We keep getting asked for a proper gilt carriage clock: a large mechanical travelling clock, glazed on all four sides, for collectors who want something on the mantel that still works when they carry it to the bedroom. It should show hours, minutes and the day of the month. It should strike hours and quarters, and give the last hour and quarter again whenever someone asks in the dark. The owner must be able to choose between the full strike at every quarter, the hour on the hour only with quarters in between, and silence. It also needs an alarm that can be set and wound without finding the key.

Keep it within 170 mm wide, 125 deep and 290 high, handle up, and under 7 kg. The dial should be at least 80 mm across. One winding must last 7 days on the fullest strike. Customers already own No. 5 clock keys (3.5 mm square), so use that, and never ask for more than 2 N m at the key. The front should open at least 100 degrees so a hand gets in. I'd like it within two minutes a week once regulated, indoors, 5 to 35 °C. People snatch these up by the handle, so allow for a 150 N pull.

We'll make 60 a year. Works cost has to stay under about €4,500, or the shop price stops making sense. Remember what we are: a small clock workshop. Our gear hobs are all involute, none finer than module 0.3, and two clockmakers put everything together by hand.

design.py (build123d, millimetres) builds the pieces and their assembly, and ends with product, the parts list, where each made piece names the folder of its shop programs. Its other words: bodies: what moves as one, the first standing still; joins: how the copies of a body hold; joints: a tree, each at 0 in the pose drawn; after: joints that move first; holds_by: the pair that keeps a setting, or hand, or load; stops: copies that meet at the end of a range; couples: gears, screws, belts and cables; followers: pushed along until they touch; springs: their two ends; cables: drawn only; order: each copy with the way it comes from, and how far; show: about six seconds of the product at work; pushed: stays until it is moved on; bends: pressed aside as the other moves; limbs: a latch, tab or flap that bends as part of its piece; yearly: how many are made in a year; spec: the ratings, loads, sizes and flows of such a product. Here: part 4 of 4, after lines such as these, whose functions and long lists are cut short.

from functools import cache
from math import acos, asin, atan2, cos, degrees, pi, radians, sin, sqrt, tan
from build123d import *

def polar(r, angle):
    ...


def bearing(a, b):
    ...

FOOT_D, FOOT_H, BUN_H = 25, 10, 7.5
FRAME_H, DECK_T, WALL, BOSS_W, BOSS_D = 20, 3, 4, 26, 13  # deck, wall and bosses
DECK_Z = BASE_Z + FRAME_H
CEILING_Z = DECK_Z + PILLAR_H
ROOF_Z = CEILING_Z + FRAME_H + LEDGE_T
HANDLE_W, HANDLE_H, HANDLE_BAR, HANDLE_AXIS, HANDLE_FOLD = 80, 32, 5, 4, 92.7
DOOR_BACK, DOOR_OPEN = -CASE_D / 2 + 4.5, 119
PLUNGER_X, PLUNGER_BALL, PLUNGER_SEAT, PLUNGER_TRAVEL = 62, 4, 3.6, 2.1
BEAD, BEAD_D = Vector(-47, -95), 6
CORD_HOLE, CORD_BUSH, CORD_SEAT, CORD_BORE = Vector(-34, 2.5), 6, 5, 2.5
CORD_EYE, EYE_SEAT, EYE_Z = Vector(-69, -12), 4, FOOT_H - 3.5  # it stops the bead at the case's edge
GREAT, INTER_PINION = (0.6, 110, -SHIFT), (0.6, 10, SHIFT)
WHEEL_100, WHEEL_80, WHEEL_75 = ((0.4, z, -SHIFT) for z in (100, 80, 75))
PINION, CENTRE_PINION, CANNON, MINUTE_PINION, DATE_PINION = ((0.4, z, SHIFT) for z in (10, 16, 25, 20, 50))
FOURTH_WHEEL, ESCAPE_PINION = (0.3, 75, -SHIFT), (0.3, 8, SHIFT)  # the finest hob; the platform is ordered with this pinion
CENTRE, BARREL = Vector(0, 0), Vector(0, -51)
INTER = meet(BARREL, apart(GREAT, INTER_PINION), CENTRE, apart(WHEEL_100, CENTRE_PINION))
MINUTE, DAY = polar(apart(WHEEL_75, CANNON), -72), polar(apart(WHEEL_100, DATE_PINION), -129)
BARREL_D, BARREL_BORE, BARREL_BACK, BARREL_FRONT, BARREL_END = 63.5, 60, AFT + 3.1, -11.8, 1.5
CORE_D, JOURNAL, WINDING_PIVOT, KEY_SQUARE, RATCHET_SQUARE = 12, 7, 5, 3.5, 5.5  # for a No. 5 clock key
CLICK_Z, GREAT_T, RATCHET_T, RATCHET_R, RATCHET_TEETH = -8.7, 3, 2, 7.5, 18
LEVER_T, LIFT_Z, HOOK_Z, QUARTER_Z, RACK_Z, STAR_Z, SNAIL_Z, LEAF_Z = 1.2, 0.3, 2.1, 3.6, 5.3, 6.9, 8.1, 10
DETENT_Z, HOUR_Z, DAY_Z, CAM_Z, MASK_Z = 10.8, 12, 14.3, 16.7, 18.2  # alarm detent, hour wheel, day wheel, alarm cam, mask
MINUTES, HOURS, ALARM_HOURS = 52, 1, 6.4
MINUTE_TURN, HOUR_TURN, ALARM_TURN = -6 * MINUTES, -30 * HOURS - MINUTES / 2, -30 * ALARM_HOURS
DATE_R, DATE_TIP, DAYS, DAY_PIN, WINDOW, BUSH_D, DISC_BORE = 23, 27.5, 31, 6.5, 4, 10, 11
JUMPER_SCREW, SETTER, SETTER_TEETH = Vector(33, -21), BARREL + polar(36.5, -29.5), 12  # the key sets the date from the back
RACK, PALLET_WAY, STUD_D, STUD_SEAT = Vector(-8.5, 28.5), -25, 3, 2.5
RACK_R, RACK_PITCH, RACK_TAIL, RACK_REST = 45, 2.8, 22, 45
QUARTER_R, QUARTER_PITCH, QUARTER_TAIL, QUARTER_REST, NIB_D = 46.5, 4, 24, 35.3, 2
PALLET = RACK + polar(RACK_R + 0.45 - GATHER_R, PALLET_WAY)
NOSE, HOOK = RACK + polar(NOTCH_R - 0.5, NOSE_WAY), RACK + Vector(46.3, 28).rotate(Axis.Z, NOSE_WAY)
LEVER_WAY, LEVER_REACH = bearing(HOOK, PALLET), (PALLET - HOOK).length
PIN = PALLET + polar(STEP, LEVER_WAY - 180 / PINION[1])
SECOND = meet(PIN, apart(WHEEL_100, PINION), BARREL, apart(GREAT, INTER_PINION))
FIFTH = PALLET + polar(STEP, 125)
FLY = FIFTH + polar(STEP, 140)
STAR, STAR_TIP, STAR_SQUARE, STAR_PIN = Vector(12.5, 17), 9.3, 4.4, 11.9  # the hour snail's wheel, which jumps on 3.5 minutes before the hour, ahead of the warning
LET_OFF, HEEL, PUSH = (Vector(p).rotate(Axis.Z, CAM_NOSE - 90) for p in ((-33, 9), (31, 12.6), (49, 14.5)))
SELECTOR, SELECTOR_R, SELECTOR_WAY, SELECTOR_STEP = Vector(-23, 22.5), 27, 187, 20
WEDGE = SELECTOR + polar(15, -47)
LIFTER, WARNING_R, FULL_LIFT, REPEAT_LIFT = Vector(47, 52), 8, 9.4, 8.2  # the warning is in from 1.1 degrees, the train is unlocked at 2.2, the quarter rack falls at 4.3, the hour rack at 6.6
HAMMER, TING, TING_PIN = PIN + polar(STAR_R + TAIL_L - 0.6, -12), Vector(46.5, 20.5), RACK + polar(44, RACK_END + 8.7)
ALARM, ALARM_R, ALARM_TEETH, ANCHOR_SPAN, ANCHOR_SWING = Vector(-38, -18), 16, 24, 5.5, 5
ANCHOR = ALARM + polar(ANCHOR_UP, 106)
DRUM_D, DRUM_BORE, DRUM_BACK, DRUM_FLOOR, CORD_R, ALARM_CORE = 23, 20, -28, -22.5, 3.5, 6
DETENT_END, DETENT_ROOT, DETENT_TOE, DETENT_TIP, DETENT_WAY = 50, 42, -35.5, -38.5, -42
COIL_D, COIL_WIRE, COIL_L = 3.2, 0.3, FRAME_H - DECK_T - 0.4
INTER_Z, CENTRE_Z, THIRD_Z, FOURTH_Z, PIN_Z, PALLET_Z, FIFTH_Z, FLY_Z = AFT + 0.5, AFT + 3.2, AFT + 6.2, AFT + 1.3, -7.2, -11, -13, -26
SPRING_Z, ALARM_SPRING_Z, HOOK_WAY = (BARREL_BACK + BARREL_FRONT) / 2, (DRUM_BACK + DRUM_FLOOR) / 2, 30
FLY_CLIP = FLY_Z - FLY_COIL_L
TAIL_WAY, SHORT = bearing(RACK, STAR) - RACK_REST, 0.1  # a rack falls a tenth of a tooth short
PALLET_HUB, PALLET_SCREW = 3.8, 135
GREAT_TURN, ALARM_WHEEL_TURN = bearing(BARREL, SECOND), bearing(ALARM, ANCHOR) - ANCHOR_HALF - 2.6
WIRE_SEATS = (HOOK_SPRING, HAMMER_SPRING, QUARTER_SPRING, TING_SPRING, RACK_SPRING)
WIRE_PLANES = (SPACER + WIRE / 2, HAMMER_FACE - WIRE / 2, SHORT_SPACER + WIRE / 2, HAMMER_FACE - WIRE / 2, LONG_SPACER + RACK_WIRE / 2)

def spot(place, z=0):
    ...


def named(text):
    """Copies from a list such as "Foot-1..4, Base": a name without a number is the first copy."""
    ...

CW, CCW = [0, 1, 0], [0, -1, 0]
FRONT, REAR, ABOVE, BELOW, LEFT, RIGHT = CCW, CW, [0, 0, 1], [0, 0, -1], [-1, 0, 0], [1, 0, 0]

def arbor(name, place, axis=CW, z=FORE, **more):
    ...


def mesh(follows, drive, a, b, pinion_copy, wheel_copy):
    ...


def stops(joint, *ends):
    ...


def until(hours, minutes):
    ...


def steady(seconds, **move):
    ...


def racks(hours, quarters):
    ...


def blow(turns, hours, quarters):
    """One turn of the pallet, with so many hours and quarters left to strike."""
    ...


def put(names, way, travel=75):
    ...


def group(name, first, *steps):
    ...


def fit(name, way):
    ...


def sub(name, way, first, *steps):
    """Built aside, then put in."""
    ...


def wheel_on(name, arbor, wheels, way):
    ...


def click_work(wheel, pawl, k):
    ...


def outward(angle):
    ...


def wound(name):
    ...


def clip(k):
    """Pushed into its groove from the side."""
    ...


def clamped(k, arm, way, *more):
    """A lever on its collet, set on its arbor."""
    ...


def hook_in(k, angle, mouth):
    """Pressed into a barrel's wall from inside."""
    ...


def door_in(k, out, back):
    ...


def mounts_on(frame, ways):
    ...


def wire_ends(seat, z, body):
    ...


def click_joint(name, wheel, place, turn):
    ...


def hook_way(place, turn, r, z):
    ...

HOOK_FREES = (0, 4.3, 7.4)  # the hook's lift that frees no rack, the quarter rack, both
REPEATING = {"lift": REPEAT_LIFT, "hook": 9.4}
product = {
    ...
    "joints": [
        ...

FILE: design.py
        arbor("great wheel", BARREL, z=CLICK_Z), click_joint("click", "great wheel", BARREL, GREAT_TURN), arbor("second", SECOND), arbor("star", PIN),
        arbor("strike", PALLET, after={"hook": 2.2}), arbor("fifth", FIFTH), arbor("fly", FLY), arbor("fly slip", FLY, z=FLY_Z, on="fly", holds_by=named("Fly arbor, Fly")),
        arbor("hammer", HAMMER, range=[0, 12]), arbor("ting", TING, CCW, range=[0, 11]), arbor("date setter", SETTER),
        arbor("selector", SELECTOR, z=HOOK_Z, range=[0, 2 * SELECTOR_STEP], holds_by=named("Selector jumper, Selector")),
        arbor("let-off", LET_OFF, CCW, LIFT_Z, range=[0, 5.5]), arbor("wedge", WEDGE, CCW, LIFT_Z, on="selector", range=[0, 48]),
        arbor("lift", LIFTER, z=LIFT_Z, range=[0, FULL_LIFT]), arbor("hook", HOOK, z=HOOK_Z, range=[0, 12]),
        arbor("star wheel", STAR, CCW, STAR_Z, holds_by=named("Star jumper, Star wheel")),

        arbor("rack", RACK, CCW, RACK_Z, range=[-RACK_PITCH - 0.7, (12 - SHORT) * RACK_PITCH], after={"lift": FULL_LIFT, "star wheel": -30 * HOURS}, holds_by=named("Rack hook, Rack")),
        arbor("quarter rack", RACK, CCW, QUARTER_Z, range=[-QUARTER_PITCH - 0.7, (3 - SHORT) * QUARTER_PITCH], after={"lift": FULL_LIFT}, holds_by=named("Rack hook, Quarter rack")),
        arbor("alarm hand", CENTRE, CCW, MASK_Z, holds_by=named("Alarm washer, Alarm hand")),
        arbor("cord", ALARM, z=DRUM_FLOOR), arbor("alarm wheel", ALARM, CCW, CLICK_Z), click_joint("alarm click", "alarm wheel", ALARM, ALARM_WHEEL_TURN),
        arbor("alarm", ANCHOR, CCW, range=[-ANCHOR_SWING, ANCHOR_SWING], after={"alarm hand": HOUR_TURN - ALARM_TURN + 3}),
    ],
    "stops": [
        *stops("front door", (0, "Door, Door stop"), (DOOR_OPEN, "Door, Pillar")), *stops("back door", (0, "Door-2, Door stop-2"), (DOOR_OPEN, "Door-2, Pillar-4")),
        *stops("handle", (-HANDLE_FOLD, "Handle, Top plate"), (HANDLE_FOLD, "Handle, Top plate")),
        *stops("hammer", (0, "Hammer arm, Banking pin")), *stops("ting", (0, "Ting arm, Banking pin-3")), *stops("lift", (0, "Lifting piece, Banking pin-4")),
        *stops("repeat", (0, "Plunger clip, Top plate"), (PLUNGER_TRAVEL, "Repeat plunger, Top plate")),
    ],
    "couples": [
        mesh("intermediate", "barrel", GREAT, INTER_PINION, "Intermediate arbor", "Barrel"), mesh("centre", "intermediate", WHEEL_100, CENTRE_PINION, "Centre arbor", "Intermediate wheel"),
        mesh("third", "centre", WHEEL_80, PINION, "Third arbor", "Train wheel"), mesh("fourth", "third", WHEEL_80, PINION, "Fourth arbor", "Train wheel-2"),
        mesh("escape", "fourth", FOURTH_WHEEL, ESCAPE_PINION, "Escape wheel", "Fourth wheel"), mesh("minute wheel", "centre", CANNON, WHEEL_75, "Minute wheel", "Cannon pinion"),
        {**mesh("hour.turn", "minute wheel", MINUTE_PINION, WHEEL_80, "Hour wheel", "Minute pinion"), "ratio": 0.25}, {**mesh("day", "hour.turn", DATE_PINION, WHEEL_100, "Day wheel", "Hour pipe"), "ratio": 0.5},
        mesh("star", "strike", PINION, WHEEL_80, "Train wheel-3", "Pallet arbor"), mesh("second", "star", PINION, WHEEL_100, "Intermediate wheel-2", "Star arbor"),
        mesh("great wheel", "second", INTER_PINION, GREAT, "Great wheel", "Intermediate arbor-2"),
        mesh("fifth", "strike", WHEEL_80, PINION, "Fifth arbor", "Train wheel-4"), mesh("fly", "fifth", WHEEL_80, PINION, "Fly arbor", "Warning wheel"),
        {"follows": "date setter", "drive": "date", "ratio": -DAYS / SETTER_TEETH, "between": named("Setting pinion, Date disc")},
    ],
    "limbs": [{"name": "detent", "of": "Alarm detent-1", "box": [[DETENT_TIP - 1, -8, DETENT_Z - 1], [DETENT_ROOT - 3, 8, DETENT_Z + 2]], "at": spot(polar(DETENT_ROOT - 3, DETENT_WAY), DETENT_Z), "axis": outward(DETENT_WAY + 90), "range": [0, 1.5]}],
    "followers": [
        *[{"joint": n, "between": named(f"Catch ball-{k}, Door-{k}"), "toward": -1} for n, k in (("front catch", 1), ("back catch", 2))],
        {"joint": "click", "between": named("Click, Ratchet"), "toward": -1}, {"joint": "alarm click", "between": named("Alarm click, Ratchet-2"), "toward": -1},
        *[{"joint": joint, "between": named(pair), "toward": -1} for joint, pair in (
            ("let-off", "Let off lever, Lifting cam"), ("wedge", "Wedge, Let off lever"), ("lift", "Lifting piece, Wedge"), ("hook", "Rack hook, Lifting piece"), ("hammer", "Hammer tail, Hammer star"))],
        *[{"joint": joint, "between": named(pair), "pushed": True} for joint, pair in (
            ("date", "Date disc, Day pin"), ("star wheel", "Star wheel, Quarter snail"), ("rack", "Rack, Gathering pallet"), ("quarter rack", "Quarter rack, Gathering pallet"), ("quarter rack", "Quarter rack, Quarter snail"))],
        {"joint": "ting", "between": named("Ting tail, Rack"), "toward": -1},
        {"joint": "hour.slide", "between": named("Alarm pin, Alarm cam"), "toward": 1}, {"joint": "detent", "between": ["detent", "Hour wheel-1"], "toward": 1},
        {"joint": "alarm wheel", "between": named("Alarm wheel, Alarm anchor"), "toward": 1, "runs_on": 360 / ALARM_TEETH},
    ],
    "bends": [named("Click spring, Click"), named("Click spring-2, Alarm click"), named("Date jumper, Date disc"), named("Star jumper, Star wheel"), named("Selector jumper, Selector")],
    "springs": [
        {"copy": "Plunger spring-1", "from": ["frame", [PLUNGER_X, 0, CEILING_Z + DECK_T]], "to": ["repeat", [PLUNGER_X, 0, CEILING_Z + DECK_T + COIL_L]]},
        {"copy": "Fly spring-1", "from": ["fly", spot(FLY, FLY_CLIP)], "to": ["fly slip", spot(FLY, FLY_Z)]},
        *[{"copy": copy, **wire_ends(*rest)} for copy, *rest in zip(named("Wire spring-1..4, Rack spring"), WIRE_SEATS, WIRE_PLANES, ("hook", "hammer", "quarter rack", "ting", "rack"))],
        {"copy": "Mainspring-1", "from": ["barrel", hook_way(BARREL, GREAT_TURN - HOOK_WAY, BARREL_BORE / 2, SPRING_Z)], "to": ["wind", hook_way(BARREL, GREAT_TURN + HOOK_WAY, CORE_D / 2, SPRING_Z)]},
        {"copy": "Alarm spring-1", "from": ["frame", hook_way(ALARM, ALARM_WHEEL_TURN - HOOK_WAY, ALARM_CORE / 2, ALARM_SPRING_Z)], "to": ["cord", hook_way(ALARM, ALARM_WHEEL_TURN + HOOK_WAY, DRUM_BORE / 2, ALARM_SPRING_Z)]},
    ],
    "cables": [{"d": 0.8, "finish": "white cloth", "through": [
        ["frame", spot(ALARM + Vector(CORD_R + 0.4, 0), -18), BELOW], ["frame", [*tuple(CORD_HOLE)[:2], DECK_Z], BELOW], ["frame", [*tuple(CORD_HOLE)[:2], FOOT_H - 1], BELOW],
        ["frame", [-45, -2, EYE_Z], LEFT], ["frame", [CORD_EYE.X + 3, CORD_EYE.Y, EYE_Z], LEFT], ["frame", [CORD_EYE.X - 3, CORD_EYE.Y, EYE_Z], LEFT],
        ["frame", [-80, -30, 7], FRONT], ["frame", [-72, -70, 7], FRONT], ["frame", [-66, -93, 4], [1, -1, 0]], ["frame", [BEAD.X, BEAD.Y, BEAD_D / 2], RIGHT]]}],
    "order": [
        *group("movement", "Back plate",
            put("Post-1..4", FRONT), put("Post screw-1..4, Banking pin-1..3", REAR),
            wheel_on("intermediate", "Intermediate arbor", "Intermediate wheel", REAR), wheel_on("centre", "Centre arbor", "Train wheel", FRONT),
            wheel_on("fourth", "Fourth arbor", "Fourth wheel", REAR), wheel_on("third", "Third arbor", "Train wheel-2", FRONT),
            sub("alarm barrel", FRONT, "Alarm drum", hook_in(3, ALARM_WHEEL_TURN + HOOK_WAY, REAR), put("Ratchet-2", FRONT),
                sub("alarm post", REAR, "Alarm post", put("Spring hook-4", outward(ALARM_WHEEL_TURN - HOOK_WAY))), wound("Alarm spring"), click_work("Alarm wheel", "Alarm click", 2)),
            sub("barrel", FRONT, "Barrel", hook_in(1, GREAT_TURN - HOOK_WAY, FRONT),
                sub("barrel arbor", FRONT, "Barrel arbor", put("Spring hook-2", outward(GREAT_TURN + HOOK_WAY))), wound("Mainspring"), put("Barrel cover, Ratchet", FRONT), click_work("Great wheel", "Click", 1)),
            wheel_on("anchor", "Alarm arbor", "Alarm anchor", FRONT), put("Ting arbor", FRONT),
            wheel_on("lifting arbor", "Lifting arbor", "Warning lever", FRONT), sub("fly", FRONT, "Fly arbor", put("Fly, Fly spring", REAR), clip(8)),
            wheel_on("fifth", "Fifth arbor", "Warning wheel, Warning pin", REAR), wheel_on("pallet", "Pallet arbor", "Train wheel-4", REAR),
            wheel_on("hammer", "Hammer arbor", "Hammer tail", FRONT), wheel_on("star", "Star arbor", "Train wheel-3, Hammer star", REAR), wheel_on("second", "Intermediate arbor-2", "Intermediate wheel-2", FRONT),
            sub("front plate", FRONT, "Front plate", put("Lever stud-1..2, Rack stud, Let off stud, Star stud, Minute stud, Day stud, Banking pin-4", FRONT)), put("Mask post-1..4", FRONT),
            [{"put": named("Platform, Escape wheel, Balance"), "from": REAR, "travel": 30}], put("Platform screw-1..4", REAR),
            *[clamped(k, arm, REAR, put(head, REAR)) for k, (arm, head) in enumerate(zip(named("Hammer arm-1..2, Ting arm"), named("Hammer head-1..2, Ting head")), 1)],
            put("Spring washer-2, Wire spring-2, Spring screw, Spring washer-3, Wire spring-4, Spring screw-2, Bell stand-1..2, Bell, Small bell, Bell washer-1..2, Bell screw-1..2", REAR),
            clamped(6, "Lifting piece", FRONT), put("Let off lever, Wedge, Gathering pallet", FRONT), put("Set screw-7", outward(LEVER_WAY - 90 + PALLET_SCREW)),
            sub("selector", FRONT, "Selector", put("Selector pin", FRONT), put("Wedge pin", REAR)), put("Spring spacer-2, Selector jumper, Spacer screw-2, Rack hook", FRONT),
            put("Clutch washer, Clutch spring", FRONT),
            sub("motion work", FRONT, "Cannon pinion", put("Lifting cam, Quarter snail", FRONT), sub("minute wheel", outward(bearing(CENTRE, MINUTE)), "Minute pinion", put("Minute wheel", REAR))),
            put("Quarter rack, Short spacer, Wire spring-3, Short screw, Spring spacer, Wire spring, Spring washer, Spacer screw, Rack washer, Rack", FRONT), *[clip(k) for k in (1, 3, 4, 6)],
            put("Long spacer-1..2, Rack spring, Spring washer-4, Star jumper, Long screw-1..2", FRONT), wheel_on("star wheel", "Star wheel", "Hour snail", FRONT),
            put("Rack tail, Tail screw", FRONT), clip(2), clip(7), clamped(5, "Ting tail", FRONT),
            sub("hour", FRONT, "Hour pipe", put("Hour wheel, Alarm detent", REAR), put("Alarm pin", FRONT)), put("Spring screw-3", FRONT), clamped(4, "Stop arm", FRONT),
            wheel_on("day wheel", "Day wheel", "Day pin", FRONT), clip(5), wheel_on("date setter", "Setting arbor", "Setting pinion", FRONT),
            sub("face", FRONT, "Mask", put("Jumper screw", FRONT), put("Date disc, Date bush, Date jumper, Jumper nut, Alarm cam", REAR), put("Dial, Dial screw-1..4, Alarm washer, Alarm hand", FRONT)),
            put("Mask screw-1..4, Hour hand, Minute hand, Hand collet", FRONT), put("Hand pin", outward(bearing(CENTRE, INTER) + 180 / CENTRE_PINION[1]))),
        {"put": ["Base-1"]}, *mounts_on(0, (FRONT, REAR, RIGHT, LEFT)), *put("Hinge pin, Hinge pin-3, Door stop-1..2, Steady pin-1..8, Hinge washer, Hinge washer-3", ABOVE),
        *[{"put": named(f"Catch body-{k}, Catch ball-{k}"), "from": BELOW, "travel": 30} for k in (1, 2)], *put("Cord bush", BELOW),
        *fit("movement", ABOVE), *put("Movement screw-1..2", BELOW),
        *[step for k in (1, 2, 3, 4) for step in sub(f"pillar {k}", ABOVE, f"Pillar-{k}", put(f"Lower tie rod-{k}", BELOW), put(f"Upper tie rod-{k}", ABOVE))],
        *sub("floor", BELOW, "Bottom plate", put("Cord eye", BELOW)), *put("Foot-1..4", BELOW), *put("Pane bed-9..12, Side pane-1..2, Pane bed-13..14", ABOVE, 210),
        *[step for k, out, back in ((1, FRONT, REAR), (2, REAR, FRONT)) for step in door_in(k, out, back)],
        *put("Hinge washer-2, Hinge washer-4", ABOVE), *sub("top frame", ABOVE, "Top frame", mounts_on(1, (FRONT, REAR, LEFT, RIGHT)), put("Hinge pin-2, Hinge pin-4, Steady pin-9..16", BELOW)), *put("Plunger spring", ABOVE),
        *sub("roof", ABOVE, "Top plate",
            sub("handle", ABOVE, "Handle", put("Handle pin, Handle washer, Handle block", RIGHT), put("Handle pin-2, Handle washer-2, Handle block-2", LEFT)),
            put("Block screw-1..2", BELOW), put("Repeat plunger", ABOVE), put("Plunger clip", LEFT, 150)),
        *put("Leaf cup-1..4, Cone-1..4", ABOVE), {"put": ["Bead-1"], "from": LEFT, "travel": 20},
    ],
    "show": [
        {"move": {"front door": 100}, "seconds": 0.7}, {"move": {"wind": 360, "selector": 2 * SELECTOR_STEP}, "seconds": 0.6}, steady(1.2, barrel=until(2, 17), balance=270),
        steady(0.3, repeat=PLUNGER_TRAVEL, **REPEATING, balance=-270), steady(0.2, strike=20, **racks(2 - SHORT, 1 - SHORT), **REPEATING), steady(0.2, repeat=0, lift=0, balance=270, hook=HOOK_FREES[2]),
        *blow(0, 2, 1), *blow(1, 1, 1), *blow(2, 0, 1), steady(0.05, strike=3 * 360, **racks(0, 0)), {"move": {"front door": 0, "handle": -90, "balance": 0}, "seconds": 0.8},
    ],

    "spec": {"size": [150, None, 255], "grams": 5950, "loads": [{"joint": "wind", "newton_metres": 2}, {"on": "Handle-1", "newtons": 165, "way": ABOVE, "at": [0, 0, ROOF_Z + HANDLE_AXIS + HANDLE_H - 3]}]},
}
